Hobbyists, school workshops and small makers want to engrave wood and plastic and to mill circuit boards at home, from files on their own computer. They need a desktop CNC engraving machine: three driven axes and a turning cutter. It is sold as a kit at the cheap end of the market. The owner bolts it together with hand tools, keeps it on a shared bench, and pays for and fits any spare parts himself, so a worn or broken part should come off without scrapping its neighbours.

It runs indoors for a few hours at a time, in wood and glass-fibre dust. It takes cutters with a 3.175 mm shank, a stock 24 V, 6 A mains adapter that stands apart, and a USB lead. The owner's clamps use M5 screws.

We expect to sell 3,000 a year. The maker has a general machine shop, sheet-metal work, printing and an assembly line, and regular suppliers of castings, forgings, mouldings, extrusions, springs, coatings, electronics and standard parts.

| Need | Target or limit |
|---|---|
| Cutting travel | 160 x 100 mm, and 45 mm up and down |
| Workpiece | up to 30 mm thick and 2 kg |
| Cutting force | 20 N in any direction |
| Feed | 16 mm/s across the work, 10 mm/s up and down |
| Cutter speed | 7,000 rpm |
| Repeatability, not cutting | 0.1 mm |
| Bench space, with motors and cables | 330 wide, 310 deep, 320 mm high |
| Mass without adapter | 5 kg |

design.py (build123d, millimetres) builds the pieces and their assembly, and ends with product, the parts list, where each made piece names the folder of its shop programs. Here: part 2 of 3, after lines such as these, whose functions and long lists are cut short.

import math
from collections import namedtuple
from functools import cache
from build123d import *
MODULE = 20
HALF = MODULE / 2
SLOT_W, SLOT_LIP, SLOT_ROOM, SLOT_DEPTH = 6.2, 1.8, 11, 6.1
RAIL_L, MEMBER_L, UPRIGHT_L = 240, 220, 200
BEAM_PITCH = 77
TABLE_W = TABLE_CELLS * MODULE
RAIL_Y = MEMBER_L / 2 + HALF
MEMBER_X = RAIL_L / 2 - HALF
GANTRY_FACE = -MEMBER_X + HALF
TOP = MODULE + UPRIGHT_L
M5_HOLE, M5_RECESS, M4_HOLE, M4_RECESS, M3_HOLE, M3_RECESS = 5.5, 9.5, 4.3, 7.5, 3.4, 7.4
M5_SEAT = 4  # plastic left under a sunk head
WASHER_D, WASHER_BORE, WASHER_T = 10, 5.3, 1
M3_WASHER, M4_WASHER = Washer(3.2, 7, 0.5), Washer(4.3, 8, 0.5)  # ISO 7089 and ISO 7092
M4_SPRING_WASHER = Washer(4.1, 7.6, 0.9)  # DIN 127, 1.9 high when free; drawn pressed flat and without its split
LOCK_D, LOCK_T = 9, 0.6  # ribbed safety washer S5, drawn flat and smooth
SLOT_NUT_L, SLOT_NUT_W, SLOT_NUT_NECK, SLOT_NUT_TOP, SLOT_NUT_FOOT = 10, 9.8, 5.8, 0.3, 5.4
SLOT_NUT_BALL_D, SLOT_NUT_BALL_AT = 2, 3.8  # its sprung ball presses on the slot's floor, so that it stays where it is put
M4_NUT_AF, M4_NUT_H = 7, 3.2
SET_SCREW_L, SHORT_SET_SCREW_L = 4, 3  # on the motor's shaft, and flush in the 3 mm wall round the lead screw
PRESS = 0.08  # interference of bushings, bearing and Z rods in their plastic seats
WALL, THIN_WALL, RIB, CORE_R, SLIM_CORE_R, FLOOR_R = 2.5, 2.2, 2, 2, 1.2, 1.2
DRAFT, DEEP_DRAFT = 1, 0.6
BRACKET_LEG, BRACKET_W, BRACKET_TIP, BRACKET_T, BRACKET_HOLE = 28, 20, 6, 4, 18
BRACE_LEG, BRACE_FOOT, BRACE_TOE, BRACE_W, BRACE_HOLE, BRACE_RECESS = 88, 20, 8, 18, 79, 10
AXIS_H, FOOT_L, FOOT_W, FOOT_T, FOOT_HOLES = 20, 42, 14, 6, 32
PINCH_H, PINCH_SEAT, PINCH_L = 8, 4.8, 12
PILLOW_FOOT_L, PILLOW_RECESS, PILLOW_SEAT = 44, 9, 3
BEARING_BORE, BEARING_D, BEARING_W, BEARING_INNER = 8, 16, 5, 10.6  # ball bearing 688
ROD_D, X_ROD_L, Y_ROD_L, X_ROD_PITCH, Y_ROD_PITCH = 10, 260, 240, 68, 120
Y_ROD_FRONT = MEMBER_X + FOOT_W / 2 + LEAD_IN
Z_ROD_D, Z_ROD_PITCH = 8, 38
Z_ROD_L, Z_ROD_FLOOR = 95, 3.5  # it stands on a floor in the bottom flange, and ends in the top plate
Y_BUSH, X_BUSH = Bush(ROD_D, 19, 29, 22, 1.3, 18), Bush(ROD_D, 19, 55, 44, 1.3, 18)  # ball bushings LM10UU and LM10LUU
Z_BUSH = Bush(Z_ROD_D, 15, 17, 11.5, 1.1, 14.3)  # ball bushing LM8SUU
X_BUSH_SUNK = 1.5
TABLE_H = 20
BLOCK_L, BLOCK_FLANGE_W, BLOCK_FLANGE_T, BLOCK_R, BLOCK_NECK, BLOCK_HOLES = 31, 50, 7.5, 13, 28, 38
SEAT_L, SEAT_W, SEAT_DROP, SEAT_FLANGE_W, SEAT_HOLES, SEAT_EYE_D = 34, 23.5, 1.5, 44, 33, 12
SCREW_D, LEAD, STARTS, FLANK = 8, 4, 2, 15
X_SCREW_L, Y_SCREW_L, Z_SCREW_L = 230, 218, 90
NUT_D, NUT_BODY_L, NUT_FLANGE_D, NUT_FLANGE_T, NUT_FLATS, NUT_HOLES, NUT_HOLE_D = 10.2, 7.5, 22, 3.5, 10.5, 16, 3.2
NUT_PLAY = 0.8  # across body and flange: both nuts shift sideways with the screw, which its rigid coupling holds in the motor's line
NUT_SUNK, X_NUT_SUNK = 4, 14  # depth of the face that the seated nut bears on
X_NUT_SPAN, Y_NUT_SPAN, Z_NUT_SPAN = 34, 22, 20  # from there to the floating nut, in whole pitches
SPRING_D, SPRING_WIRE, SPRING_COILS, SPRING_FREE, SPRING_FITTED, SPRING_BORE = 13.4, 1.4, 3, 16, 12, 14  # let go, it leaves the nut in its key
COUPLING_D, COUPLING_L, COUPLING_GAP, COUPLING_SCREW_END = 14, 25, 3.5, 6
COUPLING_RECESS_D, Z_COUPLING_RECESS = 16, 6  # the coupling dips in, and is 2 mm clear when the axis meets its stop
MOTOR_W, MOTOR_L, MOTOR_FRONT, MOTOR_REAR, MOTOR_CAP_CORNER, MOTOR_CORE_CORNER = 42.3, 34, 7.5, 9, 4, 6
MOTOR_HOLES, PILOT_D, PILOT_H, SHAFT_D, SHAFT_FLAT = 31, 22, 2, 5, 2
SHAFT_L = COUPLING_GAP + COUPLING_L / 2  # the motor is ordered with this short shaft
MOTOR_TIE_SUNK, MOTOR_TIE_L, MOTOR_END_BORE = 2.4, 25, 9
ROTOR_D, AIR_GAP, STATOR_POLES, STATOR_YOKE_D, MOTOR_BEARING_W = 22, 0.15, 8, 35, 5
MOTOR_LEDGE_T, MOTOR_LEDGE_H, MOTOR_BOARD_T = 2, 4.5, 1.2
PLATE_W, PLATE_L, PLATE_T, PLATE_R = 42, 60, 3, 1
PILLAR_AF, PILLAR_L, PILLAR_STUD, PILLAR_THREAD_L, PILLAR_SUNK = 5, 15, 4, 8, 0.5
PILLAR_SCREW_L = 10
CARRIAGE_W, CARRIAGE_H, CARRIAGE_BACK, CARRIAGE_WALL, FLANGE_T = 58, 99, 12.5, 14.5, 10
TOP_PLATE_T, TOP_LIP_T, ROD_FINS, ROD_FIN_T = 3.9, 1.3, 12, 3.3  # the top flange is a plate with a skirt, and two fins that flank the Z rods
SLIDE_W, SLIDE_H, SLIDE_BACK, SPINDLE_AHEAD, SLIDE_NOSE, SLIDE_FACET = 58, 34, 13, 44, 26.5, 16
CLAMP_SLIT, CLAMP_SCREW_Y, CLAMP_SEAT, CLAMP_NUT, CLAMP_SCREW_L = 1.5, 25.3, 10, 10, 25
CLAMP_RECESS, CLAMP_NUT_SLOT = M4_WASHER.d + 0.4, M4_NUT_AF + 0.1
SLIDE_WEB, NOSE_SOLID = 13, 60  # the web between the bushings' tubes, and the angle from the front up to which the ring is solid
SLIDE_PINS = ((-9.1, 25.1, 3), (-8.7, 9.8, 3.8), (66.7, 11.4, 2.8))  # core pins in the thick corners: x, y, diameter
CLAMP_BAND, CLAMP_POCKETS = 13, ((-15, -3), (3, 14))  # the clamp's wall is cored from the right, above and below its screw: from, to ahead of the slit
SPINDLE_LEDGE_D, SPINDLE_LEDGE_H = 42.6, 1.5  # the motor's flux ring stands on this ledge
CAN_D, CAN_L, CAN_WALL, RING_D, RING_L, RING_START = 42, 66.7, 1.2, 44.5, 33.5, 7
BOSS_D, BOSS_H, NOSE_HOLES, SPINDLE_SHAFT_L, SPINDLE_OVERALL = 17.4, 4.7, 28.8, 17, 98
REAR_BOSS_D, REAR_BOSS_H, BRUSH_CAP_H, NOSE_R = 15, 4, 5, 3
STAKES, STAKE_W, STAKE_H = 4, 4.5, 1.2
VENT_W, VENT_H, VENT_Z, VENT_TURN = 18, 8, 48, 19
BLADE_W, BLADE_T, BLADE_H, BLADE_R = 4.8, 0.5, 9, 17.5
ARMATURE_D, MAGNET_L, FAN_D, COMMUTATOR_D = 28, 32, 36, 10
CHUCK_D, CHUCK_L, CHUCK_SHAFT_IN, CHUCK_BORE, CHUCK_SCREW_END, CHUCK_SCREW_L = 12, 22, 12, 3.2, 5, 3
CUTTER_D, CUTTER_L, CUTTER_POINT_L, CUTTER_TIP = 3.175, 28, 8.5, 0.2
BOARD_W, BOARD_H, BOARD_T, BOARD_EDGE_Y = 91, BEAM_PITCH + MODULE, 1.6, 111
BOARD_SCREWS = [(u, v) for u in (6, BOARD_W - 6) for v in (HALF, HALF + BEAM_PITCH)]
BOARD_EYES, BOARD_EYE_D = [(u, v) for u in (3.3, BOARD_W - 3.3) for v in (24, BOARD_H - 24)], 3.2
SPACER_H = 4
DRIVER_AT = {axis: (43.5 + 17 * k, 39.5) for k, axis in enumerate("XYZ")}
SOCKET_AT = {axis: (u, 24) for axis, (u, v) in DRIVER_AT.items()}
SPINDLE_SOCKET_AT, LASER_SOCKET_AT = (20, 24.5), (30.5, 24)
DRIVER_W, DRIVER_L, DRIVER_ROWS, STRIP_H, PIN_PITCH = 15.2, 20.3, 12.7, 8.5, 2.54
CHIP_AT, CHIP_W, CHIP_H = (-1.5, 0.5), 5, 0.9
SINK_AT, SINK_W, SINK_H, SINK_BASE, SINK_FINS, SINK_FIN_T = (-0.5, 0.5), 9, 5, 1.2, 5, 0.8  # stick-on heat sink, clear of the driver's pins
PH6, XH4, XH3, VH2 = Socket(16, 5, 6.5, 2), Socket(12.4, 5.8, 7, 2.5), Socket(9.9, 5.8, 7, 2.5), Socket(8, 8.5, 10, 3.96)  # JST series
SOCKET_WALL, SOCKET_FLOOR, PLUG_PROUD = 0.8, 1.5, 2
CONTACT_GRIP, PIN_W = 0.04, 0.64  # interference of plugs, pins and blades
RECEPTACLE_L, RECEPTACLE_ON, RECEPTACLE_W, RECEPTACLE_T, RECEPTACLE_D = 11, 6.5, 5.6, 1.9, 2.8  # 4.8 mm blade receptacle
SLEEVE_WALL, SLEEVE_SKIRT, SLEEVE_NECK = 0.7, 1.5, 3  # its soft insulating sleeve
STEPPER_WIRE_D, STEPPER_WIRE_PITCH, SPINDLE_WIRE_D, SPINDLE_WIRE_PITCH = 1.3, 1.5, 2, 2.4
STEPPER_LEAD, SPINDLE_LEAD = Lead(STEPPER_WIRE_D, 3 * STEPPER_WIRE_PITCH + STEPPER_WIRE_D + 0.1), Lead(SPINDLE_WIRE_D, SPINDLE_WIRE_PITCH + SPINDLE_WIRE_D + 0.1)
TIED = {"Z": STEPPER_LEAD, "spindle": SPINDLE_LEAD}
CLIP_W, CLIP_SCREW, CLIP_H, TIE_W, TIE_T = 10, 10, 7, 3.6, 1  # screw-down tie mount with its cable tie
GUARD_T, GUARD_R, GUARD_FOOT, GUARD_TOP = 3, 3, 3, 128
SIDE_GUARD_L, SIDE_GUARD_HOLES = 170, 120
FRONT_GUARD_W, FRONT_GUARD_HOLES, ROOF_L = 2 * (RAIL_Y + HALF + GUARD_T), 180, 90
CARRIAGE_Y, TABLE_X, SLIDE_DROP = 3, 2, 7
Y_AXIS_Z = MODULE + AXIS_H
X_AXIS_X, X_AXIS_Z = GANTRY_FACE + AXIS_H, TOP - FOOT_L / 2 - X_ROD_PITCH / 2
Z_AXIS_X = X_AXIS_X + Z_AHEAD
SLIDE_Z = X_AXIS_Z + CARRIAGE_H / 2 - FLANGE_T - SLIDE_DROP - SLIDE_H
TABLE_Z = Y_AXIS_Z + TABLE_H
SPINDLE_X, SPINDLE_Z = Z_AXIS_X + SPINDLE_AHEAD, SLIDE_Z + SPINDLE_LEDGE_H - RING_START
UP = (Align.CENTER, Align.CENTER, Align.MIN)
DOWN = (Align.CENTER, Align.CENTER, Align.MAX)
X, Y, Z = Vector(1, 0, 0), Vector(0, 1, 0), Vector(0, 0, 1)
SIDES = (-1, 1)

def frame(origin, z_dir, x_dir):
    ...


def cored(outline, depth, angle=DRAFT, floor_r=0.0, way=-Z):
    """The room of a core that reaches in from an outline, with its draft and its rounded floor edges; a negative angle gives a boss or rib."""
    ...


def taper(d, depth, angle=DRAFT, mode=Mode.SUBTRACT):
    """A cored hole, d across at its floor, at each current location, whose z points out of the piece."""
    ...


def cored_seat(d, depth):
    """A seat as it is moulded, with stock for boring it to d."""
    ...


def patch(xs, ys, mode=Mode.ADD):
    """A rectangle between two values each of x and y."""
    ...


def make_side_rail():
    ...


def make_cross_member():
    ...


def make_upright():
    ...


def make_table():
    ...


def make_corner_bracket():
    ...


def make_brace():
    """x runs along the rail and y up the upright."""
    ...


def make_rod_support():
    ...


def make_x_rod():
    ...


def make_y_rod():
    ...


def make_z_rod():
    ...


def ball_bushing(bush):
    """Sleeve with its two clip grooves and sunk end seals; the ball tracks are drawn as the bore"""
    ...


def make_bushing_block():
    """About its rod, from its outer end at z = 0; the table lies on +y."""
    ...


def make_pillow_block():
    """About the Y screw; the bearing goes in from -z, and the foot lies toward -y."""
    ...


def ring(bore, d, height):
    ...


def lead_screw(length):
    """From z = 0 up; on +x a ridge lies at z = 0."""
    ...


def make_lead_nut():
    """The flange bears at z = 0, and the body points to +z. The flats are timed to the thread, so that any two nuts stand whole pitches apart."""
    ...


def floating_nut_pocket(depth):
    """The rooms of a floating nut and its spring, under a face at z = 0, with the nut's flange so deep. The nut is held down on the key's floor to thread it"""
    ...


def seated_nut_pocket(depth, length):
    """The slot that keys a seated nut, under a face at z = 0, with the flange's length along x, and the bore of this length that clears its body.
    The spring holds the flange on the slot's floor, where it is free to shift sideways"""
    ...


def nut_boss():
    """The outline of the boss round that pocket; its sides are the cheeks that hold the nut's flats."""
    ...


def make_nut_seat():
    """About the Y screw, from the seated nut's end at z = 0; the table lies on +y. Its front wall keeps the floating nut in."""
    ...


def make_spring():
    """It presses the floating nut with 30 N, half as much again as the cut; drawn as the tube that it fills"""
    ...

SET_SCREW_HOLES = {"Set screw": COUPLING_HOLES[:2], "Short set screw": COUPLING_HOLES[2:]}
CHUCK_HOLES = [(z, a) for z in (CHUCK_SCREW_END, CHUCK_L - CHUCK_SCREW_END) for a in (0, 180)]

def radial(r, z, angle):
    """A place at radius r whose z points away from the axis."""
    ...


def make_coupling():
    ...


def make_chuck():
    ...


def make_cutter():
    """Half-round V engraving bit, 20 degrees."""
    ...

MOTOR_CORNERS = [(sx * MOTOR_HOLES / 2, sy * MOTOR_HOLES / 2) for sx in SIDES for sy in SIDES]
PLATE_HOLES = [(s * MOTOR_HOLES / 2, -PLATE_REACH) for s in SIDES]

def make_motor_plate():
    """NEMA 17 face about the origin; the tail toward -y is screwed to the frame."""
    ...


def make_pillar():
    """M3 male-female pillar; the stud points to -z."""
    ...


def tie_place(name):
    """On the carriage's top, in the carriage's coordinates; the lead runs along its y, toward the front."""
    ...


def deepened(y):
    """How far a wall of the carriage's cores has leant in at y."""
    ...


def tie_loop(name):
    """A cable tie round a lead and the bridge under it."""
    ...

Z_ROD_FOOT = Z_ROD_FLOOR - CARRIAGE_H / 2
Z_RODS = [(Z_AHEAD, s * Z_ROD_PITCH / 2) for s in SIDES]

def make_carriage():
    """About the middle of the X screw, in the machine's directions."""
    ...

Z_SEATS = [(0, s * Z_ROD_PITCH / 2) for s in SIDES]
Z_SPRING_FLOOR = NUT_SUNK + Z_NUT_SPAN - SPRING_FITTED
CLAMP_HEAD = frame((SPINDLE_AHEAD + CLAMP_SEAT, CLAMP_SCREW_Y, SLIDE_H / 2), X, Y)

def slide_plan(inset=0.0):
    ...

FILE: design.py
def slide_cores():
    """What is cored from below, between the outer wall, the spindle's ring, the bushings' tubes and the nuts' housings"""
    side, deep, tube = SLIDE_W / 2, SLIDE_H - WALL, Z_BUSH.d / 2 + RIB
    key_l, key_w = NUT_FLANGE_D + NUT_PLAY + 2 * THIN_WALL, NUT_FLATS + NUT_PLAY + 2 * THIN_WALL
    with BuildSketch() as bays:
        add(slide_plan(RIB))
        patch((-SLIDE_BACK, SLIDE_WEB / 2), (-Z_ROD_PITCH / 2, Z_ROD_PITCH / 2), Mode.SUBTRACT)
        patch((-SLIDE_BACK, 0), (-side, side), Mode.SUBTRACT)
        patch((SPINDLE_AHEAD + CLAMP_POCKETS[0][0] - RIB, 2 * SPINDLE_AHEAD), (0, side), Mode.SUBTRACT)
        with Locations(Pos(SPINDLE_AHEAD, 0) * Rot(0, 0, -NOSE_SOLID)):
            Circle(RING_D / 2 + RIB, mode=Mode.SUBTRACT)
            Rectangle(SLIDE_W, SLIDE_W, align=Align.MIN, mode=Mode.SUBTRACT)
        with Locations(*Z_SEATS):
            Circle(tube, mode=Mode.SUBTRACT)
        Rectangle(key_l, key_w, mode=Mode.SUBTRACT)
        patch((0, SPINDLE_AHEAD), (-RIB / 2, RIB / 2), Mode.SUBTRACT)
        fillet(bays.vertices(), SLIM_CORE_R)
    with BuildSketch() as moat:  # round the seated nut's boss, up to the spring's floor
        patch((RIB - SLIDE_BACK, key_l / 2 + RIB), (tube - Z_ROD_PITCH / 2, Z_ROD_PITCH / 2 - tube))
        fillet(moat.vertices(), CORE_R)
        add(nut_boss(), mode=Mode.SUBTRACT)
    with BuildPart() as cores:
        add([cored(bay, deep, DEEP_DRAFT, SLIM_CORE_R / 2, Z) for bay in bays.faces()])
        add(cored(moat.sketch, Z_SPRING_FLOOR - WALL, way=Z))
        for x, y, d in SLIDE_PINS:
            with Locations(*[frame((x, s * y, 0), -Z, X) for s in SIDES]):
                taper(d, deep, DEEP_DRAFT, Mode.ADD)
    return cores.part


@cache
def slide_shell():
    """The slide with all that runs along the Z screw."""
    with BuildPart() as shell:
        add(cored(slide_plan(), SLIDE_H, DEEP_DRAFT, way=Z))
        add(slide_cores(), mode=Mode.SUBTRACT)
        with Locations((SPINDLE_AHEAD, 0, SLIDE_H)):
            cored_seat(RING_D, SLIDE_H - SPINDLE_LEDGE_H)
            Hole(SPINDLE_LEDGE_D / 2, SLIDE_H)
        with Locations(*[frame((x, y, z), way, X) for x, y in Z_SEATS for z, way in ((0, -Z), (SLIDE_H, Z))]):
            cored_seat(Z_BUSH.d - PRESS, Z_BUSH.length)
        with Locations(frame((0, 0, 0), -Z, X)):
            add(seated_nut_pocket(NUT_SUNK, Z_SPRING_FLOOR - NUT_SUNK), mode=Mode.SUBTRACT)
        with Locations((0, 0, SLIDE_H)):
            add(floating_nut_pocket(SLIDE_H - NUT_SUNK - Z_NUT_SPAN), mode=Mode.SUBTRACT)
            taper(COUPLING_RECESS_D, Z_COUPLING_RECESS)
            for x, y in MOTOR_CORNERS:  # the way of the pillar screws and their driver
                with Locations((x, y)):
                    taper(M3_RECESS, SLIDE_H if x < 0 else WALL, DEEP_DRAFT)
    return shell.part


def clamp_screw_way():
    """The screw's hole, and its head's recess, which is open to the right."""
    with BuildPart() as way:
        with Locations(CLAMP_HEAD):
            taper(M4_HOLE, CLAMP_SCREW_L, DEEP_DRAFT, Mode.ADD)
        with BuildSketch(Plane(CLAMP_HEAD)) as recess:
            Circle(CLAMP_RECESS / 2)
            Rectangle(CLAMP_RECESS, CLAMP_RECESS - 2, align=(Align.MIN, Align.CENTER))
        add(cored(recess.sketch.face(), SLIDE_NOSE, -DRAFT, way=X))
    return way.part


def clamp_side_cores():
    """The slit, the slot that holds the nut by four of its flats, and the pockets above and below the screw."""
    side, high = SLIDE_W / 2, (SLIDE_H - CLAMP_BAND) / 2 - WALL
    with BuildSketch(Plane.XZ.offset(-side)) as mouths:
        with Locations(*[(SPINDLE_AHEAD, SLIDE_H / 2 + s * (CLAMP_BAND + high) / 2) for s in SIDES]):
            for xs in CLAMP_POCKETS:
                patch(xs, (-high / 2, high / 2))
        fillet(mouths.vertices(), CORE_R)
    with BuildPart() as cores:
        add([cored(mouth, CLAMP_BAND, way=-Y) for mouth in mouths.sketch.faces()])
        with Locations((SPINDLE_AHEAD, 0, 0)):
            Cylinder(RING_D / 2 + WALL, SLIDE_H, align=UP, mode=Mode.SUBTRACT)
            Box(CLAMP_SLIT, side, SLIDE_H, align=(Align.CENTER, Align.MIN, Align.MIN))
        with BuildSketch(Plane.YZ.offset(SPINDLE_AHEAD - CLAMP_NUT)):
            with Locations((CLAMP_SCREW_Y, SLIDE_H / 2)):
                RegularPolygon(CLAMP_NUT_SLOT / 2, 6, major_radius=False)
                Rectangle(side, CLAMP_NUT_SLOT, align=(Align.MIN, Align.CENTER))
        extrude(amount=-(M4_NUT_H + 0.3))
    return cores.part


def slide_moulding():
    with BuildPart() as slide:
        add(slide_shell())
        add([clamp_screw_way(), clamp_side_cores()], mode=Mode.SUBTRACT)
    return slide.part


def make_slide():
    """About the Z screw, from its underside, in the machine's directions."""
    with BuildPart() as slide:
        add(slide_moulding())
        with Locations((SPINDLE_AHEAD, 0, SLIDE_H)):
            Hole(RING_D / 2, SLIDE_H - SPINDLE_LEDGE_H)
        with Locations(*Z_SEATS):
            Hole((Z_BUSH.d - PRESS) / 2)
    return slide.part


# ---------------------------------------------------------------- motors

STATOR_L = MOTOR_L - MOTOR_FRONT - MOTOR_REAR


def make_stepper_case():
    """End caps and eight-pole stator. The NEMA 17 face is z = 0, the body lies below it, and the socket's ledge is on +y."""
    with BuildPart() as case:
        for z, length, corner in ((0, MOTOR_FRONT, MOTOR_CAP_CORNER), (-MOTOR_FRONT, STATOR_L, MOTOR_CORE_CORNER), (MOTOR_REAR - MOTOR_L, MOTOR_REAR, MOTOR_CAP_CORNER)):
            with BuildSketch(Plane.XY.offset(z)) as outline:
                Rectangle(MOTOR_W, MOTOR_W)
                chamfer(outline.vertices(), corner)
            extrude(amount=-length)
        chamfer(case.edges().group_by(Axis.Z)[0], 0.6)
        with BuildSketch(Plane.XY.offset(-MOTOR_FRONT), Plane.XY.offset(MOTOR_REAR - MOTOR_L)):  # seams between caps and stator
            Rectangle(MOTOR_W + 2, MOTOR_W + 2)
            Rectangle(MOTOR_W - 0.6, MOTOR_W - 0.6, mode=Mode.SUBTRACT)
        extrude(amount=0.15, both=True, mode=Mode.SUBTRACT)
        Cylinder(PILOT_D / 2, PILOT_H, align=UP)
        with Locations((0, MOTOR_W / 2 - 1, -MOTOR_L)):
            Box(PH6.w, MOTOR_LEDGE_H + 1, MOTOR_LEDGE_T, align=(Align.CENTER, Align.MIN, Align.MIN))
        with BuildSketch(Plane.XY.offset(-MOTOR_BEARING_W)):  # the room round the rotor and between the wound poles
            Circle(STATOR_YOKE_D / 2)
            with PolarLocations(ROTOR_D / 2 - 1, STATOR_POLES):
                Rectangle(STATOR_YOKE_D / 2, 7, align=(Align.MIN, Align.CENTER), mode=Mode.SUBTRACT)
            Circle(ROTOR_D / 2 + AIR_GAP)
        extrude(amount=-(MOTOR_L - 2 * MOTOR_BEARING_W - 1), mode=Mode.SUBTRACT)
        Hole(SHAFT_D / 2 + 0.02)  # the two 625 bearings are drawn as part of the caps
        with Locations(frame((0, 0, -MOTOR_L), -Z, X)):
            Hole(MOTOR_END_BORE / 2, 2)
            with Locations(*MOTOR_CORNERS):
                CounterBoreHole(1.5, 2.9, MOTOR_TIE_SUNK, MOTOR_L)
    return case.part


def make_stepper_board():
    """The small board on the ledge, which carries the motor's socket."""
    with BuildPart() as board:
        with Locations((0, MOTOR_W / 2, MOTOR_LEDGE_T - MOTOR_L)):
            Box(PH6.w, PH6.h, MOTOR_BOARD_T, align=(Align.CENTER, Align.MIN, Align.MIN))
    return board.part


def make_stepper_rotor():
    """Shaft with its flat on +x, and the magnet between two cores."""
    with BuildPart() as rotor:
        with Locations((0, 0, SHAFT_L)):
            Cylinder(SHAFT_D / 2, SHAFT_L + MOTOR_L - 1, align=DOWN)
        chamfer(rotor.edges().filter_by(GeomType.CIRCLE), 0.3)
        with Locations((SHAFT_FLAT, 0, SHAFT_L)):
            Box(SHAFT_D, SHAFT_D, SHAFT_L - PILOT_H - 1, align=(Align.MIN, Align.CENTER, Align.MAX), mode=Mode.SUBTRACT)
        with Locations((0, 0, -MOTOR_FRONT)):
            Cylinder(ROTOR_D / 2 - 1.5, STATOR_L, align=DOWN)
        with Locations((0, 0, -MOTOR_FRONT), (0, 0, -MOTOR_FRONT - STATOR_L / 2 - 1)):
            Cylinder(ROTOR_D / 2, STATOR_L / 2 - 1, align=DOWN)
        with Locations((0, 0, -MOTOR_BEARING_W - 0.05)):  # collars between the bearings
            Cylinder(SHAFT_D / 2 + 1.5, MOTOR_L - 2 * MOTOR_BEARING_W - 1.1, align=DOWN)
    return rotor.part


def make_spindle_can():
    """Can, flux ring, magnets and brush cap. The 775 mounting face is z = 0, and the shaft points down."""
    r, inner = CAN_D / 2, CAN_D / 2 - CAN_WALL
    with BuildPart() as can:
        Cylinder(r, CAN_L, align=UP)
        fillet(can.edges().sort_by(Axis.Z)[0], NOSE_R)
        chamfer(can.edges().sort_by(Axis.Z)[-1], 0.4)
        with Locations((0, 0, RING_START)):
            Cylinder(RING_D / 2, RING_L, align=UP)
        Cylinder(BOSS_D / 2, BOSS_H, align=DOWN)
        with Locations((0, 0, CAN_L)):
            Cone(REAR_BOSS_D / 2 + 3, REAR_BOSS_D / 2, REAR_BOSS_H / 3, align=UP)
            Cylinder(REAR_BOSS_D / 2, REAR_BOSS_H, align=UP)
        fillet([e for e in can.edges().filter_by(GeomType.CIRCLE) if abs(e.center().Z - CAN_L / 2) > CAN_L / 2 + 3], 1)
        with BuildSketch(Plane.XZ):
            Polygon((0, 2), (inner, 2), (inner, RING_START + 2), (ARMATURE_D / 2 + 0.5, RING_START + 2), (ARMATURE_D / 2 + 0.5, RING_START + 2 + MAGNET_L),
                    (inner, RING_START + 2 + MAGNET_L), (inner, CAN_L - 2), (0, CAN_L - 2), align=None)
            with Locations((r, CAN_L - BRUSH_CAP_H)):  # seam of the brush cap
                Rectangle(0.8, 0.7)
        revolve(axis=Axis.Z, mode=Mode.SUBTRACT)
        with Locations((0, 0, CAN_L)):  # notches in the rim, where the cap is staked
            with PolarLocations(r, STAKES, 180 / STAKES):
                Box(2 * CAN_WALL, STAKE_W, STAKE_H, align=DOWN, mode=Mode.SUBTRACT)
        Hole(SHAFT_D / 2 + 0.02)  # the two ball bearings are drawn as part of the bosses
        with BuildSketch(*[Plane(radial(inner - 4, VENT_Z, a)) for a in range(0, 360, 90)]):
            RectangleRounded(VENT_W, VENT_H, 1.5)
        extrude(amount=8, mode=Mode.SUBTRACT)
        with BuildSketch(Plane.XY.offset(-1), Plane.XY.offset(CAN_L - 2.5)):  # air slots in both ends
            with PolarLocations(NOSE_HOLES / 2, 4, 45):
                SlotOverall(8, 3, rotation=90)
        extrude(amount=3.5, mode=Mode.SUBTRACT)
        with Locations(*[frame((s * NOSE_HOLES / 2, 0, 0), -Z, X) for s in SIDES]):
            Hole(2, 2)  # M4
    return can.part


def make_spindle_armature():
    tip = -BOSS_H - SPINDLE_SHAFT_L
    with BuildPart() as armature:
        with Locations((0, 0, tip)):
            Cylinder(SHAFT_D / 2, SPINDLE_OVERALL, align=UP)
        chamfer(armature.edges().filter_by(GeomType.CIRCLE), 0.3)
        with Locations((0, 0, 2.05)):
            Cylinder(COMMUTATOR_D / 2, CAN_L - 4.1, align=UP)
        with Locations((0, 0, RING_START + 3)):
            Cylinder(ARMATURE_D / 2, MAGNET_L - 2, align=UP)
        with Locations((0, 0, VENT_Z - VENT_H / 2 - 1)):  # cooling fan behind the vents
            Cylinder(FAN_D / 2, 1, align=UP)
            with PolarLocations(COMMUTATOR_D / 2 - 1, 9):
                Box(FAN_D / 2 - COMMUTATOR_D / 2, 1, VENT_H, align=(Align.MIN, Align.CENTER, Align.MIN))
    return armature.part


def make_spindle_terminal():
    with BuildPart() as blade:
        with BuildSketch(Plane.XZ) as outline:
            Rectangle(BLADE_W, BLADE_H, align=(Align.CENTER, Align.MIN))
            fillet(outline.vertices().group_by(Axis.Y)[-1], 2)
            with Locations((0, BLADE_H - 3)):
                Circle(0.9, mode=Mode.SUBTRACT)
        extrude(amount=BLADE_T / 2, both=True)
    return blade.part


def make_receptacle():
    with BuildPart() as clip:
        Box(RECEPTACLE_W, RECEPTACLE_T, RECEPTACLE_ON + 0.5, align=UP)
        with Locations((0, 0, RECEPTACLE_ON)):
            Cylinder(RECEPTACLE_D / 2, RECEPTACLE_L - RECEPTACLE_ON, align=UP)
        Box(BLADE_W, BLADE_T - CONTACT_GRIP, RECEPTACLE_ON, align=UP, mode=Mode.SUBTRACT)
    return clip.part


def make_receptacle_sleeve():
    """It covers the receptacle, and its neck steadies the wire behind the crimp."""
    body, neck = SLEEVE_SKIRT + RECEPTACLE_ON + 0.5, SLEEVE_SKIRT + RECEPTACLE_L + SLEEVE_NECK
    with BuildPart() as cover:
        with Locations((0, 0, -SLEEVE_SKIRT)):
            Box(RECEPTACLE_W + 2 * SLEEVE_WALL, RECEPTACLE_T + 2 * SLEEVE_WALL, body + SLEEVE_WALL, align=UP)
            Cylinder(RECEPTACLE_D / 2 + SLEEVE_WALL, neck, align=UP)
            Box(RECEPTACLE_W - CONTACT_GRIP, RECEPTACLE_T - CONTACT_GRIP, body, align=UP, mode=Mode.SUBTRACT)
        Hole((RECEPTACLE_D - CONTACT_GRIP) / 2)
    return cover.part


# ---------------------------------------------------------------- electrics

def make_controller():
    with BuildPart() as board:
        Box(BOARD_W, BOARD_H, BOARD_T, align=(Align.MIN, Align.MAX, Align.MIN))
        with Locations(*[(u, -v) for u, v in BOARD_SCREWS]):
            Hole(WASHER_BORE / 2)
        with Locations(*[(u, -v) for u, v in BOARD_EYES]):
            Hole(BOARD_EYE_D / 2)
        with Locations(*[(SPINDLE_SOCKET_AT[0] + s * VH2.pitch / 2, -SPINDLE_SOCKET_AT[1]) for s in SIDES]):
            Hole(0.85)  # the spindle socket's pins
    return board.part


@cache
def plug_outline(kind, grip=0.0):
    """A plug's section, with the key that fills the notch in its socket's wall."""
    with BuildSketch() as outline:
        Rectangle(kind.w - 2 * SOCKET_WALL + grip, kind.d - 2 * SOCKET_WALL + grip)
        Rectangle(kind.w / 2, kind.d / 2, align=(Align.CENTER, Align.MIN))
    return outline.sketch


def socket(kind):
    with BuildPart() as shell:
        Box(kind.w, kind.d, kind.h, align=UP)
        with BuildSketch(Plane.XY.offset(SOCKET_FLOOR)):
            add(plug_outline(kind))
        extrude(amount=kind.h, mode=Mode.SUBTRACT)
    return shell.part


def plug(kind):
    with BuildPart() as housing:
        with BuildSketch(Plane.XY.offset(SOCKET_FLOOR)):
            add(plug_outline(kind, CONTACT_GRIP))
        extrude(amount=kind.h - SOCKET_FLOOR + PLUG_PROUD)
    return housing.part


def make_socket_strip():
    with BuildPart() as strip:
        Box(PIN_PITCH, 8 * PIN_PITCH, STRIP_H, align=UP)
        with Locations((0, 0, STRIP_H)):
            with GridLocations(0, PIN_PITCH, 1, 8):
                Box(PIN_W - CONTACT_GRIP, PIN_W - CONTACT_GRIP, 6, align=DOWN, mode=Mode.SUBTRACT)
    return strip.part


def make_driver():
    """Plug-in stepper driver: pin headers, board, chip and current trimmer; it stands on its strips at z = 0."""
    with BuildPart() as driver:
        with GridLocations(DRIVER_ROWS, 0, 2, 1):
            Box(PIN_PITCH - 0.1, DRIVER_L, PIN_PITCH, align=UP)
        with Locations((0, 0, PIN_PITCH)):
            Box(DRIVER_W, DRIVER_L, BOARD_T, align=UP)
        with Locations((0, 0, -5.5)):
            with GridLocations(DRIVER_ROWS, PIN_PITCH, 2, 8):
                Box(PIN_W, PIN_W, 5.5 + PIN_PITCH + BOARD_T + 1, align=UP)
        with Locations((0, 0, PIN_PITCH + BOARD_T)):
            with Locations(CHIP_AT):
                Box(CHIP_W, CHIP_W, CHIP_H, align=UP)
            with Locations((-1, -7)):
                Cylinder(1.6, 1.4, align=UP)
            with Locations((3.3, -2), (3.3, 1), (3.3, 4), (-2.5, 6.5), (0.5, 6.5)):
                Box(1.3, 2, 0.7, align=UP)
    return driver.part


def make_heat_sink():
    """It stands on its driver's chip at z = 0, with its fins upright in the machine."""
    gap = (SINK_W - SINK_FINS * SINK_FIN_T) / (SINK_FINS - 1)
    with BuildPart() as sink:
        Box(SINK_W, SINK_W, SINK_H, align=UP)
        with Locations((0, 0, SINK_BASE)):
            with GridLocations(gap + SINK_FIN_T, 0, SINK_FINS - 1, 1):
                Box(gap, SINK_W, SINK_H, align=UP, mode=Mode.SUBTRACT)
    return sink.part


# ---------------------------------------------------------------- fasteners

def cap_screw(d, length):
    """ISO 4762."""
    head, key = {3: (5.5, 2.5), 4: (7, 3), 5: (8.5, 4)}[d]
    with BuildPart() as screw:
        Cylinder(head / 2, d, align=UP)
        chamfer(screw.edges().sort_by(Axis.Z)[-1], 0.08 * d)
        Cylinder(d / 2, length, align=DOWN)
        chamfer(screw.edges().sort_by(Axis.Z)[0], 0.12 * d)
        with BuildSketch(Plane.XY.offset(d)):
            RegularPolygon(key / 2, 6, major_radius=False)
        extrude(amount=-0.55 * d, mode=Mode.SUBTRACT)
    return screw.part


def pan_screw(length):
    """ISO 7045 M3."""
    with BuildPart() as screw:
        Cylinder(2.8, 2.4, align=UP)
        fillet(screw.edges().sort_by(Axis.Z)[-1], 1.3)
        Cylinder(1.5, length, align=DOWN)
        chamfer(screw.edges().sort_by(Axis.Z)[0], 0.36)
        with Locations(Pos(0, 0, 2.4), Pos(0, 0, 2.4) * Rot(0, 0, 90)):
            Box(3, 0.7, 1.4, align=DOWN, mode=Mode.SUBTRACT)
    return screw.part


def set_screw(d, length):
    """ISO 4026."""
    with BuildPart() as screw:
        Cylinder(d / 2, length, align=DOWN)
        chamfer(screw.edges().sort_by(Axis.Z)[0], 0.12 * d)
        with BuildSketch():
            RegularPolygon(d / 4, 6, major_radius=False)
        extrude(amount=-d / 2, mode=Mode.SUBTRACT)
    return screw.part


def make_clamp_nut():
    """ISO 4032 M4."""
    with BuildPart() as nut:
        with BuildSketch():
            RegularPolygon(M4_NUT_AF / 2, 6, major_radius=False)
        extrude(amount=M4_NUT_H)
        Hole(2)
    return nut.part


def cable_clip(wire_d, width):
    """A tie mount with its tie drawn tight round wires that lie side by side and run along y; z = 0 is the profile's face, and x runs along the slot."""
    with BuildPart() as clip:
        with BuildSketch():
            with Locations((CLIP_SCREW / 2, 0)):
                RectangleRounded(CLIP_W + CLIP_SCREW, CLIP_W, 2)
            with Locations((CLIP_SCREW, 0)):
                Circle(M5_HOLE / 2, mode=Mode.SUBTRACT)
        extrude(amount=M5_SEAT)
        Box(width, CLIP_W, CLIP_H - wire_d / 2 - TIE_T / 2, align=UP)
        with BuildSketch(Plane.XZ):
            with Locations((0, CLIP_H)):
                SlotOverall(width + 2 * TIE_T, wire_d + 2 * TIE_T)
                SlotOverall(width, wire_d + 0.1, mode=Mode.SUBTRACT)
        extrude(amount=TIE_W / 2, both=True)
    return clip.part


def make_slot_nut():
    """Spring-ball M5 nut for slot 6; z = 0 is the profile's face, and x runs along the slot."""
    side = [(SLOT_NUT_NECK / 2, -SLOT_NUT_TOP), (SLOT_NUT_NECK / 2, -SLOT_LIP), (SLOT_NUT_W / 2, -SLOT_LIP), (SLOT_NUT_W / 2, 1.6 - SLOT_NUT_FOOT), (SLOT_NUT_W / 2 - 1.6, -SLOT_NUT_FOOT)]
    with BuildPart() as nut:
        with BuildSketch(Plane.YZ):
            Polygon(*side[::-1], *[(-y, z) for y, z in side], align=None)
        extrude(amount=SLOT_NUT_L / 2, both=True)
        with Locations((SLOT_NUT_BALL_AT, 0, SLOT_NUT_BALL_D / 2 - SLOT_DEPTH)):
            Sphere(SLOT_NUT_BALL_D / 2)
        Hole(2.5)
    return nut.part


# ---------------------------------------------------------------- guards

def make_side_guard():
    """Its rounded corners clear the bend of the front guard."""
    with BuildPart() as guard:
        with BuildSketch():
            RectangleRounded(SIDE_GUARD_L, GUARD_TOP - GUARD_FOOT, 2 * GUARD_R, align=(Align.CENTER, Align.MIN))
            with Locations(*[(s * SIDE_GUARD_HOLES / 2, HALF - GUARD_FOOT) for s in SIDES]):
                Circle(M5_HOLE / 2, mode=Mode.SUBTRACT)
        extrude(amount=GUARD_T)
    return guard.part


def make_front_guard():
    """x runs ahead and y up. Its screw slots are open below, so that it lifts off once the screws are slack."""
    height = GUARD_TOP + GUARD_T - GUARD_FOOT
    with BuildPart() as guard:
        with BuildSketch() as section:
            Polygon((0, 0), (GUARD_T, 0), (GUARD_T, height), (GUARD_T - ROOF_L, height), (GUARD_T - ROOF_L, height - GUARD_T), (0, height - GUARD_T), align=None)
            for x, r in ((0, GUARD_R), (GUARD_T, GUARD_R + GUARD_T)):
                fillet(section.vertices().filter_by(lambda v: v.Y > GUARD_R and abs(v.X - x) < 0.1), r)
        extrude(amount=FRONT_GUARD_W / 2, both=True)
        with Locations(*[frame((GUARD_T, HALF - GUARD_FOOT, s * FRONT_GUARD_HOLES / 2), X, Y) for s in SIDES]):
            Hole(M5_HOLE / 2, GUARD_T + 1)
            Box(MODULE, M5_HOLE, GUARD_T + 1, align=(Align.MAX, Align.CENTER, Align.MAX), mode=Mode.SUBTRACT)
    return guard.part


# ---------------------------------------------------------------- where everything stands

FRONT, REAR, TOP_BEAM, LOW_BEAM = (f"Cross member-{k}" for k in (1, 2, 3, 4))
RAIL = {-1: "Side rail-1", 1: "Side rail-2"}
UPRIGHT = {-1: "Upright-1", 1: "Upright-2"}
PROFILES = {
    **{RAIL[s]: frame((0, s * RAIL_Y, HALF), X, Y) for s in SIDES},
    FRONT: frame((MEMBER_X, 0, HALF), Y, X), REAR: frame((-MEMBER_X, 0, HALF), Y, X),
    TOP_BEAM: frame((-MEMBER_X, 0, TOP - HALF), Y, X), LOW_BEAM: frame((-MEMBER_X, 0, TOP - HALF - BEAM_PITCH), Y, X),
    **{UPRIGHT[s]: frame((-MEMBER_X, s * RAIL_Y, MODULE + UPRIGHT_L / 2), Z, X) for s in SIDES},
    "Table-1": frame((TABLE_X, 0, TABLE_Z + HALF), Y, X),
}

# Each bracket: its corner, then the way that each leg runs and the profile that it lies on
BRACKETS = [
    *[(Vector(sx * (MEMBER_X - HALF), s * MEMBER_L / 2, HALF), -s * Y, member, -sx * X, RAIL[s]) for sx, member in ((1, FRONT), (-1, REAR)) for s in SIDES],
    *[(Vector(-MEMBER_X, s * MEMBER_L / 2, z), -s * Y, beam, way, UPRIGHT[s]) for z, way, beam in ((TOP - MODULE, -Z, TOP_BEAM), (TOP - BEAM_PITCH, Z, LOW_BEAM)) for s in SIDES],
    *[(Vector(GANTRY_FACE, s * RAIL_Y, MODULE), X, RAIL[s], Z, UPRIGHT[s]) for s in SIDES],
]
BRACES = [frame((GANTRY_FACE, s * RAIL_Y, MODULE), -Y, X) for s in SIDES]

def standing(axis_point, up, head):
    """The place of a support or block: y is up from its foot, and x the side of the pinch screw's head."""
    return frame(axis_point, head.cross(up), head)


Y_SUPPORTS = [(standing((sx * MEMBER_X, s * Y_ROD_PITCH / 2, Y_AXIS_Z), Z, Y if (sx, s) == (-1, 1) else -Y), member) for s in SIDES for sx, member in ((1, FRONT), (-1, REAR))]
X_SUPPORTS = [(standing((X_AXIS_X, s * RAIL_Y, X_AXIS_Z + sz * X_ROD_PITCH / 2), X, sz * Z), UPRIGHT[s]) for sz in SIDES for s in SIDES]
SUPPORTS = Y_SUPPORTS + X_SUPPORTS
PILLOW = standing((MEMBER_X, 0, Y_AXIS_Z), Z, Y)
BLOCKS = [standing((TABLE_X + sx * TABLE_W / 2, s * Y_ROD_PITCH / 2, Y_AXIS_Z), Z, -sx * Y) for s in SIDES for sx in (1, -1)]
NUT_SEAT = standing((TABLE_X - SEAT_L / 2, 0, Y_AXIS_Z), Z, Y)
CARRIAGE = Pos(X_AXIS_X, CARRIAGE_Y, X_AXIS_Z)
SLIDE = Pos(Z_AXIS_X, CARRIAGE_Y, SLIDE_Z)
SPINDLE = Pos(SPINDLE_X, CARRIAGE_Y, SPINDLE_Z) * Rot(0, 0, VENT_TURN)
TERMINALS = [SPINDLE * Pos(0, s * BLADE_R, CAN_L) for s in SIDES]
CLAMP_SCREW = SLIDE * CLAMP_HEAD
BOARD = frame((-RAIL_L / 2 - SPACER_H, BOARD_EDGE_Y, TOP), -X, -Y)
CHUCK = frame((-HALF, MODULE - RAIL_Y, CHUCK_D / 2), X, Y)  # it lies on the bench inside the left rail
SIDE_GUARDS = [frame((RAIL_L / 2 - SIDE_GUARD_L / 2, s * (RAIL_Y + HALF), GUARD_FOOT), s * Y, -s * X) for s in SIDES]
FRONT_GUARD = frame((RAIL_L / 2, 0, GUARD_FOOT), -Y, X)

# Each drive: the motor's face, the turn of its coupling, the face under the seated nut's flange, the span to the floating nut, and the screw's length
Drive = namedtuple("Drive", "motor turn nut span length")
DRIVES = {
    "X": Drive(frame((X_AXIS_X, RAIL_Y + HALF + PLATE_T, X_AXIS_Z), -Y, Z), 225, CARRIAGE * frame((0, CARRIAGE_W / 2 - X_NUT_SUNK, 0), -Y, Z), X_NUT_SPAN, X_SCREW_L),
    "Y": Drive(frame((-RAIL_L / 2 - PLATE_T, 0, Y_AXIS_Z), X, Y), 45, NUT_SEAT * Pos(0, 0, NUT_SUNK) * Rot(0, 0, 90), Y_NUT_SPAN, Y_SCREW_L),
    "Z": Drive(frame((Z_AXIS_X, CARRIAGE_Y, X_AXIS_Z + CARRIAGE_H / 2 + PILLAR_L - PILLAR_SUNK), -Z, -Y), 270, SLIDE * Pos(0, 0, NUT_SUNK), Z_NUT_SPAN, Z_SCREW_L),
}
PLATES = [(DRIVES["X"].motor * Rot(0, 0, 180), UPRIGHT[1]), (DRIVES["Y"].motor, REAR)]
MOTOR_SOCKET = frame((0, MOTOR_W / 2, MOTOR_LEDGE_T + MOTOR_BOARD_T + PH6.d / 2 - MOTOR_L), Y, -X)

# Each lead's tie mount on the back of the gantry: its copy, its place and its profile; the lead runs along its y
CLIPS = {lead: (name, frame((-RAIL_L / 2, y, z), -X, along), host) for lead, name, y, z, along, host in (
    ("X", "Lead clip-1", RAIL_Y, TOP - MODULE - HALF, Z, UPRIGHT[1]), ("Y", "Lead clip-2", 0, TOP - HALF - BEAM_PITCH, Y, LOW_BEAM),
    ("Z", "Lead clip-3", -HALF, TOP - HALF, -Y, TOP_BEAM), ("spindle", "Spindle clip-1", 12, TOP - HALF, -Y, TOP_BEAM))}


def z_of(place):
    return Plane(place).z_dir


def coupling_place(drive):
    return drive.motor * Rot(0, 0, drive.turn) * Pos(0, 0, COUPLING_GAP)


def screw_place(drive):
    """The screw bottoms in its coupling, turned so that its ridge lies in the nuts' grooves."""
    start, way = (coupling_place(drive) * Pos(0, 0, COUPLING_L / 2)).position, z_of(drive.motor)
    return frame(start, way, Plane(drive.nut).x_dir) * Rot(0, 0, -360 / LEAD * (drive.nut.position - start).dot(way))


def on_board(at):
    return BOARD * Pos(at[0], -at[1], BOARD_T)


# Every M5 screw with its slot nut: what it holds, the profile, the place on that profile's face, what it clamps, its washers, and its length.
# Each fills its nut, and ends 0.7 or more above the slot's floor.
Fixing = namedtuple("Fixing", "holds host place grip washer lock length")


def fixing(holds, host, point, out, grip, washer=False, lock=True):
    length = round(grip + WASHER_T * washer + LOCK_T * lock + SLOT_NUT_FOOT)
    return Fixing(holds, host, frame(point, out, z_of(PROFILES[host])), grip, washer, lock, length)


def foot_fixings(holds, host, place, pitch, y, z, grip, lock=True):
    """Two screws through a foot whose face lies at y in the piece."""
    return [fixing(holds, host, (place * Pos(s * pitch / 2, y, z)).position, -math.copysign(1, y) * Plane(place).y_dir, grip, lock=lock) for s in SIDES]


FIXINGS = [
    *[fixing(f"Corner bracket-{k}", host, corner + BRACKET_HOLE * way, out, BRACKET_T)
      for k, (corner, a, host_a, b, host_b) in enumerate(BRACKETS, 1) for way, host, out in ((a, host_a, b), (b, host_b, a))],
    *[fixing(f"Brace-{k}", host, place.position + BRACE_HOLE * way, out, M5_SEAT)
      for k, (s, place) in enumerate(zip(SIDES, BRACES), 1) for way, host, out in ((X, RAIL[s], Z), (Z, UPRIGHT[s], X))],
    *[f for k, (place, host) in enumerate(SUPPORTS, 1) for f in foot_fixings(f"Rod support-{k}", host, place, FOOT_HOLES, -AXIS_H, 0, FOOT_T)],
    *foot_fixings("Pillow block-1", FRONT, PILLOW, FOOT_HOLES, -AXIS_H, 0, PILLOW_SEAT, lock=False),
    *[f for k, place in enumerate(BLOCKS, 1) for f in foot_fixings(f"Bushing block-{k}", "Table-1", place, BLOCK_HOLES, TABLE_H, HALF, M5_SEAT)],
    *foot_fixings("Nut seat-1", "Table-1", NUT_SEAT, SEAT_HOLES, TABLE_H, SEAT_L / 2, M5_SEAT),
    *[fixing(f"Motor plate-{k}", host, (place * Pos(x, y, PLATE_T)).position, -z_of(place), PLATE_T, True) for k, (place, host) in enumerate(PLATES, 1) for x, y in PLATE_HOLES],
    *[fixing("Controller-1", TOP_BEAM if v < BOARD_H / 2 else LOW_BEAM, (BOARD * Pos(u, -v, -SPACER_H)).position, -X, SPACER_H + BOARD_T, True, False) for u, v in BOARD_SCREWS],
    *[fixing(name, host, (place * Pos(CLIP_SCREW, 0, 0)).position, -X, M5_SEAT) for name, place, host in CLIPS.values()],
    *[fixing(f"Side guard-{k}", RAIL[s], (place * Pos(end * SIDE_GUARD_HOLES / 2, HALF - GUARD_FOOT, 0)).position, s * Y, GUARD_T, True)
      for k, (s, place) in enumerate(zip(SIDES, SIDE_GUARDS), 1) for end in SIDES],
    *[fixing("Front guard-1", FRONT, (FRONT_GUARD * Pos(0, HALF - GUARD_FOOT, s * FRONT_GUARD_HOLES / 2)).position, X, GUARD_T, True) for s in SIDES],
]
M5_SCREWS = {8: "Short frame screw", 10: "Frame screw", 12: "Long frame screw"}


def heads(length):
    return [f.place * Pos(0, 0, f.grip + WASHER_T * f.washer + LOCK_T * f.lock) for f in FIXINGS if f.length == length]


def copy_names(piece, *numbers):
    return [f"{piece}-{k}" for k in numbers]


def four(piece, k):
    """The k-th set of four copies."""
    return copy_names(piece, *range(4 * k - 3, 4 * k + 1))


def slot_nuts(host):
    return [f"Slot nut-{k}" for k, f in enumerate(FIXINGS, 1) if f.host == host]


def screw_name(f):
    return f"{M5_SCREWS[f.length]}-{[g for g in FIXINGS if g.length == f.length].index(f) + 1}"


def washer_name(f):
    return f"Washer-{[g for g in FIXINGS if g.washer].index(f) + 1}"


def lock_name(f):
    return f"Safety washer-{[g for g in FIXINGS if g.lock].index(f) + 1}"


# ---------------------------------------------------------------- order of assembly

def rounded(v):
    return [round(c, 3) + 0.0 for c in v]


def put(copies, way=None, travel=30, **more):
    copies = [copies] if isinstance(copies, str) else list(copies)
    return {"put": copies} if way is None else {"put": copies, "from": rounded(way.normalized()), "travel": travel, **more}


def group(name, *steps):
    return {"group": name, "steps": list(steps)}


def with_nuts(host):
    """A profile, and its slot nuts slid in from the end."""
    return [put(host), put(slot_nuts(host), z_of(PROFILES[host]), RAIL_L + MODULE)]


def screwed(holds, hosts=None):
    """Washers and screws of these parts, into these profiles or into all."""
    chosen = [f for f in FIXINGS if f.holds in holds and (hosts is None or f.host in hosts)]
    steps = []
    for way in dict.fromkeys(tuple(rounded(z_of(f.place))) for f in chosen):
        alike = [f for f in chosen if tuple(rounded(z_of(f.place))) == way]
        layers = [washer_name(f) for f in alike if f.washer], [lock_name(f) for f in alike if f.lock], [screw_name(f) for f in alike]
        steps += [put(names, Vector(way)) for names in layers if names]
    return steps


def brackets_on(*numbers):
    return [put(f"Corner bracket-{k}", BRACKETS[k - 1][1] + BRACKETS[k - 1][3], 10) for k in numbers]


def member_group(name, host, *numbers):
    return group(name, *with_nuts(host), *brackets_on(*numbers), *screwed(copy_names("Corner bracket", *numbers), [host]))


def supports_on_rods(first):
    """Four supports go on the ends of two rods, and are pinched."""
    steps = []
    for k in range(first, first + 4):
        place = SUPPORTS[k - 1][0]
        outward = z_of(place) * math.copysign(1, z_of(place).dot(place.position))
        steps += [put(f"Rod support-{k}", outward), put(f"Pinch screw-{k}", Plane(place).x_dir, 17)]
    return steps


def set_screws_in(k, drive, piece="Set screw"):
    return [put(f"{piece}-{2 * k - 1 + i}", z_of(coupling_place(drive) * radial(0, *hole)), 7) for i, hole in enumerate(SET_SCREW_HOLES[piece])]


def seated_nut_in(k, drive):
    return put(f"Lead nut-{k}", -z_of(drive.nut), 20)


def floating_nut_in(k, drive):
    """Spring and floating nut go in from the other side, just before their screw."""
    return [put(f"Preload spring-{k}", z_of(drive.nut), 25), put(f"Lead nut-{k + 3}", z_of(drive.nut), 20)]


def with_washers(screw, washers, way, travel):
    """A small screw is given its washers first, and carries them to its place."""
    return [group(screw.lower(), put(screw), *[put(washer, -way) for washer in washers]), put(f"@{screw.lower()}", way, travel)]


def y_guide(k):
    """A Y rod with its two blocks on it, which it keeps in line."""
    steps = [put(f"Y rod-{k}")]
    for n in (2 * k - 1, 2 * k):
        outward = -z_of(BLOCKS[n - 1])
        steps += [group(f"block {n}", put(f"Bushing block-{n}"), put(f"Y bushing-{n}", outward, 32)), put(f"@block {n}", outward, Y_ROD_L / 2)]
    return [group(f"guide {k}", *steps), put(f"@guide {k}", -Z)]


def screw_in(k, axis):
    """The screw is locked in its coupling, and wound through both nuts from the motor's side, while each is held down on its floor."""
    drive = DRIVES[axis]
    way = z_of(drive.motor)
    return [group(f"{axis} screw", put(f"{axis} screw-1"), put(f"Coupling-{k}", -way, 15), *set_screws_in(k, drive, "Short set screw")),
            put(f"@{axis} screw", -way, drive.length + COUPLING_L, lead=LEAD, at=rounded(drive.motor.position))]


def stepper(k):
    return [f"Stepper case-{k}", f"Stepper rotor-{k}", f"Stepper board-{k}", f"Stepper socket-{k}", *four("Stepper tie", k)]


def motor_on_plate(k, axis):
    drive = DRIVES[axis]
    way = z_of(drive.motor)
    return [group(f"{axis} motor", put(stepper(k)), put(f"Motor plate-{k}", way, 20), put(four("Motor screw", k), way, 8)),
            put(f"@{axis} motor", -way), *screwed([f"Motor plate-{k}"]), *set_screws_in(k, drive)]


# ---------------------------------------------------------------- leads

def along_lead(start, end, stations, offset):
    """One wire from a plug through stations (body, point, way, the way across the lead) to its other end."""
    ends = [(body, place.position, way * z_of(place)) for (body, place), way in ((start, 1), (end, -1))]
    between = [(body, Vector(point) + offset * across, Vector(way)) for body, point, way, across in stations]
    return [[body, rounded(point), rounded(way.normalized())] for body, point, way in (ends[0], *between, ends[1])]


def plug_pin(kind, offset):
    return Pos(offset * kind.pitch, 0, kind.h + PLUG_PROUD)


def through_clip(lead, hand=1):
    """The stations at which a lead goes into and comes out of its tie."""
    place = CLIPS[lead][1]
    return [("frame", (place * Pos(0, s * TIE_W, CLIP_H)).position, Plane(place).y_dir, hand * Plane(place).x_dir) for s in SIDES]


def through_tie(name):
    """The stations of a moving lead on the carriage: down behind it, and forward through its tie."""
    place, lift = CARRIAGE * tie_place(name), TIED[name].wire_d / 2 + 0.05
    return [("carriage", (place * Pos(0, -12, 14)).position, (0.15, 0, -1), Y), *[("carriage", (place * Pos(0, s * TIE_W, lift)).position, X, Y) for s in SIDES]]


def stepper_lead(axis, body, stations):
    """Four 26 AWG wires: black and green are one phase, red and blue the other. They end on pins 1, 3, 4 and 6 of the motor's plug."""
    return [{"d": STEPPER_WIRE_D, "finish": f"{colour} plastic",
             "through": along_lead(("frame", on_board(SOCKET_AT[axis]) * plug_pin(XH4, k)), (body, DRIVES[axis].motor * MOTOR_SOCKET * plug_pin(PH6, pin - 3.5)), stations, STEPPER_WIRE_PITCH * k)}
            for colour, k, pin in zip(("black", "green", "red", "blue"), (-1.5, -0.5, 0.5, 1.5), (1, 3, 4, 6))]


if __name__ == "__main__":
    rail, member, upright, bracket, brace = make_side_rail(), make_cross_member(), make_upright(), make_corner_bracket(), make_brace()
    support, block, x_rod, y_rod, z_rod = make_rod_support(), make_bushing_block(), make_x_rod(), make_y_rod(), make_z_rod()
    x_bush, y_bush, z_bush = ball_bushing(X_BUSH), ball_bushing(Y_BUSH), ball_bushing(Z_BUSH)
    nut, spring, coupling, plate, pillar = make_lead_nut(), make_spring(), make_coupling(), make_motor_plate(), make_pillar()
    case, rotor, terminal, receptacle = make_stepper_case(), make_stepper_rotor(), make_spindle_terminal(), make_receptacle()
    motor_socket, motor_plug, board_socket, board_plug, strip, driver = socket(PH6), plug(PH6), socket(XH4), plug(XH4), make_socket_strip(), make_driver()
    slot_nut, washer, spacer = make_slot_nut(), ring(WASHER_BORE, WASHER_D, WASHER_T), ring(WASHER_BORE, WASHER_D, SPACER_H)
    lock, lead_clip = ring(WASHER_BORE, LOCK_D, LOCK_T), cable_clip(*STEPPER_LEAD)
    pillar_washer, motor_board, receptacle_sleeve = ring(*M3_WASHER), make_stepper_board(), make_receptacle_sleeve()
    heat_sink, side_guard = make_heat_sink(), make_side_guard()
    under_plate = [Pos(x, y, PILLAR_L - PILLAR_SUNK + TOP_PLATE_T + deepened(-x)) for x, y in MOTOR_CORNERS]
    m5 = {length: cap_screw(5, length) for length in M5_SCREWS}
    pinch_screw, pillar_screw, motor_screw, tie = cap_screw(4, PINCH_L), cap_screw(3, PILLAR_SCREW_L), pan_screw(6), pan_screw(MOTOR_TIE_L)
    grub, short_grub, chuck_grub = set_screw(4, SET_SCREW_L), set_screw(4, SHORT_SET_SCREW_L), set_screw(3, CHUCK_SCREW_L)
    drives, z_motor, bearing = DRIVES.values(), DRIVES["Z"].motor, PILLOW * Pos(0, 0, -FOOT_W / 2)
    chuck_tips = (CUTTER_D / 2, CUTTER_D / 2, SHAFT_D / 2, SHAFT_D / 2)

    assembly = Compound(children=[
        *[PROFILES[name] * rail for name in RAIL.values()],  # Side rail
        *[PROFILES[name] * member for name in (FRONT, REAR, TOP_BEAM, LOW_BEAM)],  # Cross member
        *[PROFILES[name] * upright for name in UPRIGHT.values()],  # Upright
        *[frame(corner, a + b, a - b) * bracket for corner, a, _, b, _ in BRACKETS],  # Corner bracket
        *[place * brace for place in BRACES],  # Brace
        *[place * support for place, _ in SUPPORTS],  # Rod support
        *[place * frame((PINCH_SEAT, PINCH_H, 0), X, Y) * pinch_screw for place, _ in SUPPORTS],  # Pinch screw
        *[frame((Y_ROD_FRONT - Y_ROD_L / 2, s * Y_ROD_PITCH / 2, Y_AXIS_Z), X, Y) * y_rod for s in SIDES],  # Y rod
        *[frame((X_AXIS_X, 0, X_AXIS_Z + s * X_ROD_PITCH / 2), Y, X) * x_rod for s in SIDES],  # X rod
        PILLOW * make_pillow_block(),  # Pillow block-1
        bearing * ring(BEARING_INNER + 0.1, BEARING_D, BEARING_W),  # Bearing outer ring-1
        bearing * ring(BEARING_BORE, BEARING_INNER, BEARING_W),  # Bearing inner ring-1
        PROFILES["Table-1"] * make_table(),  # Table-1
        *[place * block for place in BLOCKS],  # Bushing block
        *[place * y_bush for place in BLOCKS],  # Y bushing
        NUT_SEAT * make_nut_seat(),  # Nut seat-1
        CARRIAGE * make_carriage(),  # Carriage-1
        *[CARRIAGE * frame((0, CARRIAGE_W / 2 - X_BUSH_SUNK, s * X_ROD_PITCH / 2), -Y, X) * x_bush for s in SIDES],  # X bushing
        *[CARRIAGE * Pos(x, y, Z_ROD_FOOT + Z_ROD_L / 2) * z_rod for x, y in Z_RODS],  # Z rod
        *[z_motor * Pos(x, y, 0) * pillar for x, y in MOTOR_CORNERS],  # Pillar
        *[z_motor * Pos(x, y, PILLAR_L) * pillar_washer for x, y in MOTOR_CORNERS],  # Pillar washer
        *[z_motor * place * pillar_washer for place in under_plate],  # Pillar washer
        *[z_motor * place * Pos(0, 0, M3_WASHER.t) * pillar_screw for place in under_plate],  # Pillar screw
        SLIDE * make_slide(),  # Slide-1
        *[SLIDE * Pos(0, s * Z_ROD_PITCH / 2, z) * z_bush for z in (0, SLIDE_H - Z_BUSH.length) for s in SIDES],  # Z bushing
        CLAMP_SCREW * ring(*M4_WASHER),  # Clamp washer-1
        CLAMP_SCREW * Pos(0, 0, M4_WASHER.t) * ring(*M4_SPRING_WASHER),  # Clamp spring washer-1
        CLAMP_SCREW * Pos(0, 0, M4_WASHER.t + M4_SPRING_WASHER.t) * cap_screw(4, CLAMP_SCREW_L),  # Clamp screw-1
        CLAMP_SCREW * Pos(0, 0, -CLAMP_SEAT - CLAMP_NUT) * Rot(180, 0, 0) * make_clamp_nut(),  # Clamp nut-1
        SPINDLE * make_spindle_can(),  # Spindle can-1
        SPINDLE * make_spindle_armature(),  # Spindle armature-1
        *[place * terminal for place in TERMINALS],  # Spindle terminal
        *[place * Pos(0, 0, BLADE_H - RECEPTACLE_ON) * receptacle for place in TERMINALS],  # Receptacle
        *[place * Pos(0, 0, BLADE_H - RECEPTACLE_ON) * receptacle_sleeve for place in TERMINALS],  # Receptacle sleeve
        screw_place(DRIVES["X"]) * lead_screw(X_SCREW_L),  # X screw-1
        screw_place(DRIVES["Y"]) * lead_screw(Y_SCREW_L),  # Y screw-1
        screw_place(DRIVES["Z"]) * lead_screw(Z_SCREW_L),  # Z screw-1
        *[d.nut * nut for d in drives],  # Lead nut
        *[d.nut * Pos(0, 0, d.span) * Rot(180, 0, 0) * nut for d in drives],  # Lead nut
        *[d.nut * Pos(0, 0, d.span - SPRING_FITTED) * spring for d in drives],  # Preload spring
        *[coupling_place(d) * coupling for d in drives],  # Coupling
        *[coupling_place(d) * radial(tip + SET_SCREW_L, z, a) * grub for d in drives for tip, (z, a) in zip((SHAFT_FLAT, SHAFT_D / 2), SET_SCREW_HOLES["Set screw"])],  # Set screw
        *[coupling_place(d) * radial(SCREW_D / 2 + SHORT_SET_SCREW_L, z, a) * short_grub for d in drives for z, a in SET_SCREW_HOLES["Short set screw"]],  # Short set screw
        *[d.motor * case for d in drives],  # Stepper case
        *[d.motor * Rot(0, 0, d.turn) * rotor for d in drives],  # Stepper rotor
        *[d.motor * frame((x, y, MOTOR_TIE_SUNK - MOTOR_L), -Z, X) * tie for d in drives for x, y in MOTOR_CORNERS],  # Stepper tie
        *[d.motor * motor_board for d in drives],  # Stepper board
        *[d.motor * MOTOR_SOCKET * motor_socket for d in drives],  # Stepper socket
        *[d.motor * MOTOR_SOCKET * motor_plug for d in drives],  # Stepper plug
        *[place * plate for place, _ in PLATES],  # Motor plate
        *[place * Pos(x, y, PLATE_T) * motor_screw for place, _ in PLATES for x, y in MOTOR_CORNERS],  # Motor screw
        BOARD * make_controller(),  # Controller-1
        *[f.place * spacer for f in FIXINGS if f.holds == "Controller-1"],  # Spacer
        *[on_board(at) * Pos(s * DRIVER_ROWS / 2, 0, 0) * strip for at in DRIVER_AT.values() for s in SIDES],  # Socket strip
        *[on_board(at) * Pos(0, 0, STRIP_H) * driver for at in DRIVER_AT.values()],  # Driver
        *[on_board(at) * Pos(*SINK_AT, STRIP_H + PIN_PITCH + BOARD_T + CHIP_H) * heat_sink for at in DRIVER_AT.values()],  # Heat sink
        *[on_board(at) * board_socket for at in SOCKET_AT.values()],  # Board socket
        *[on_board(at) * board_plug for at in SOCKET_AT.values()],  # Board plug
        on_board(SPINDLE_SOCKET_AT) * socket(VH2),  # Spindle socket-1
        on_board(SPINDLE_SOCKET_AT) * plug(VH2),  # Spindle plug-1
        CHUCK * make_chuck(),  # Chuck-1
        CHUCK * Pos(0, 0, CHUCK_L - CHUCK_SHAFT_IN) * Rot(180, 0, 0) * make_cutter(),  # Cutter-1
        *[CHUCK * radial(tip + CHUCK_SCREW_L, z, a) * chuck_grub for tip, (z, a) in zip(chuck_tips, CHUCK_HOLES)],  # Chuck screw
        *[f.place * slot_nut for f in FIXINGS],  # Slot nut
        *[f.place * Pos(0, 0, f.grip) * washer for f in FIXINGS if f.washer],  # Washer
        *[f.place * Pos(0, 0, f.grip + WASHER_T * f.washer) * lock for f in FIXINGS if f.lock],  # Safety washer
        *[place * m5[8] for place in heads(8)],  # Short frame screw
        *[place * m5[10] for place in heads(10)],  # Frame screw
        *[place * m5[12] for place in heads(12)],  # Long frame screw
        *[CLIPS[axis][1] * lead_clip for axis in DRIVES],  # Lead clip
        CLIPS["spindle"][1] * cable_clip(*SPINDLE_LEAD),  # Spindle clip-1
        CARRIAGE * tie_place("Z") * tie_loop("Z"),  # Lead tie-1
        CARRIAGE * tie_place("spindle") * tie_loop("spindle"),  # Spindle tie-1
        *[place * side_guard for place in SIDE_GUARDS],  # Side guard
        FRONT_GUARD * make_front_guard(),  # Front guard-1
    ])

    def made(folder, material, finish):
        return {"folder": folder, "material": material, "finish": finish}

    def female(d, pitch, start, end):
        return {"male": False, "d": d, "pitch": pitch, "from": list(start), "to": list(end)}

    PROFILE, SILVER, GREY = "aluminium 6063-T6", "aluminium", "#6b7073 plastic"
    STEPPER = f"stepper motor NEMA 17, 34 mm, 1.33 A, 2.1 ohm, 0.22 N m, 1.8 deg, short shaft {SHAFT_D} x {SHAFT_L:g} with flat, PH socket"
    SPINDLE_MOTOR = "DC spindle motor 775, 24 V 60 W, 7000 rpm, ball bearings and fan"
    BEHIND = -RAIL_L / 2 - SPACER_H - BOARD_T - 30
    X_PLUG_Y, Y_PLUG_Y, Z_PLUG_Y, SPINDLE_PLUG_Y = (BOARD_EDGE_Y - u for u, v in (*SOCKET_AT.values(), SPINDLE_SOCKET_AT))
    PLUG_Z = TOP - SOCKET_AT["X"][1]
    clips = [name for name, _, _ in CLIPS.values()]

    product = {
        "name": "CNC1610 desktop engraving machine",
        "yearly": 3000,
        "pieces": {
            "Side rail": made("side_rail", PROFILE, SILVER),
            "Cross member": made("cross_member", PROFILE, SILVER),
            "Upright": made("upright", PROFILE, SILVER),
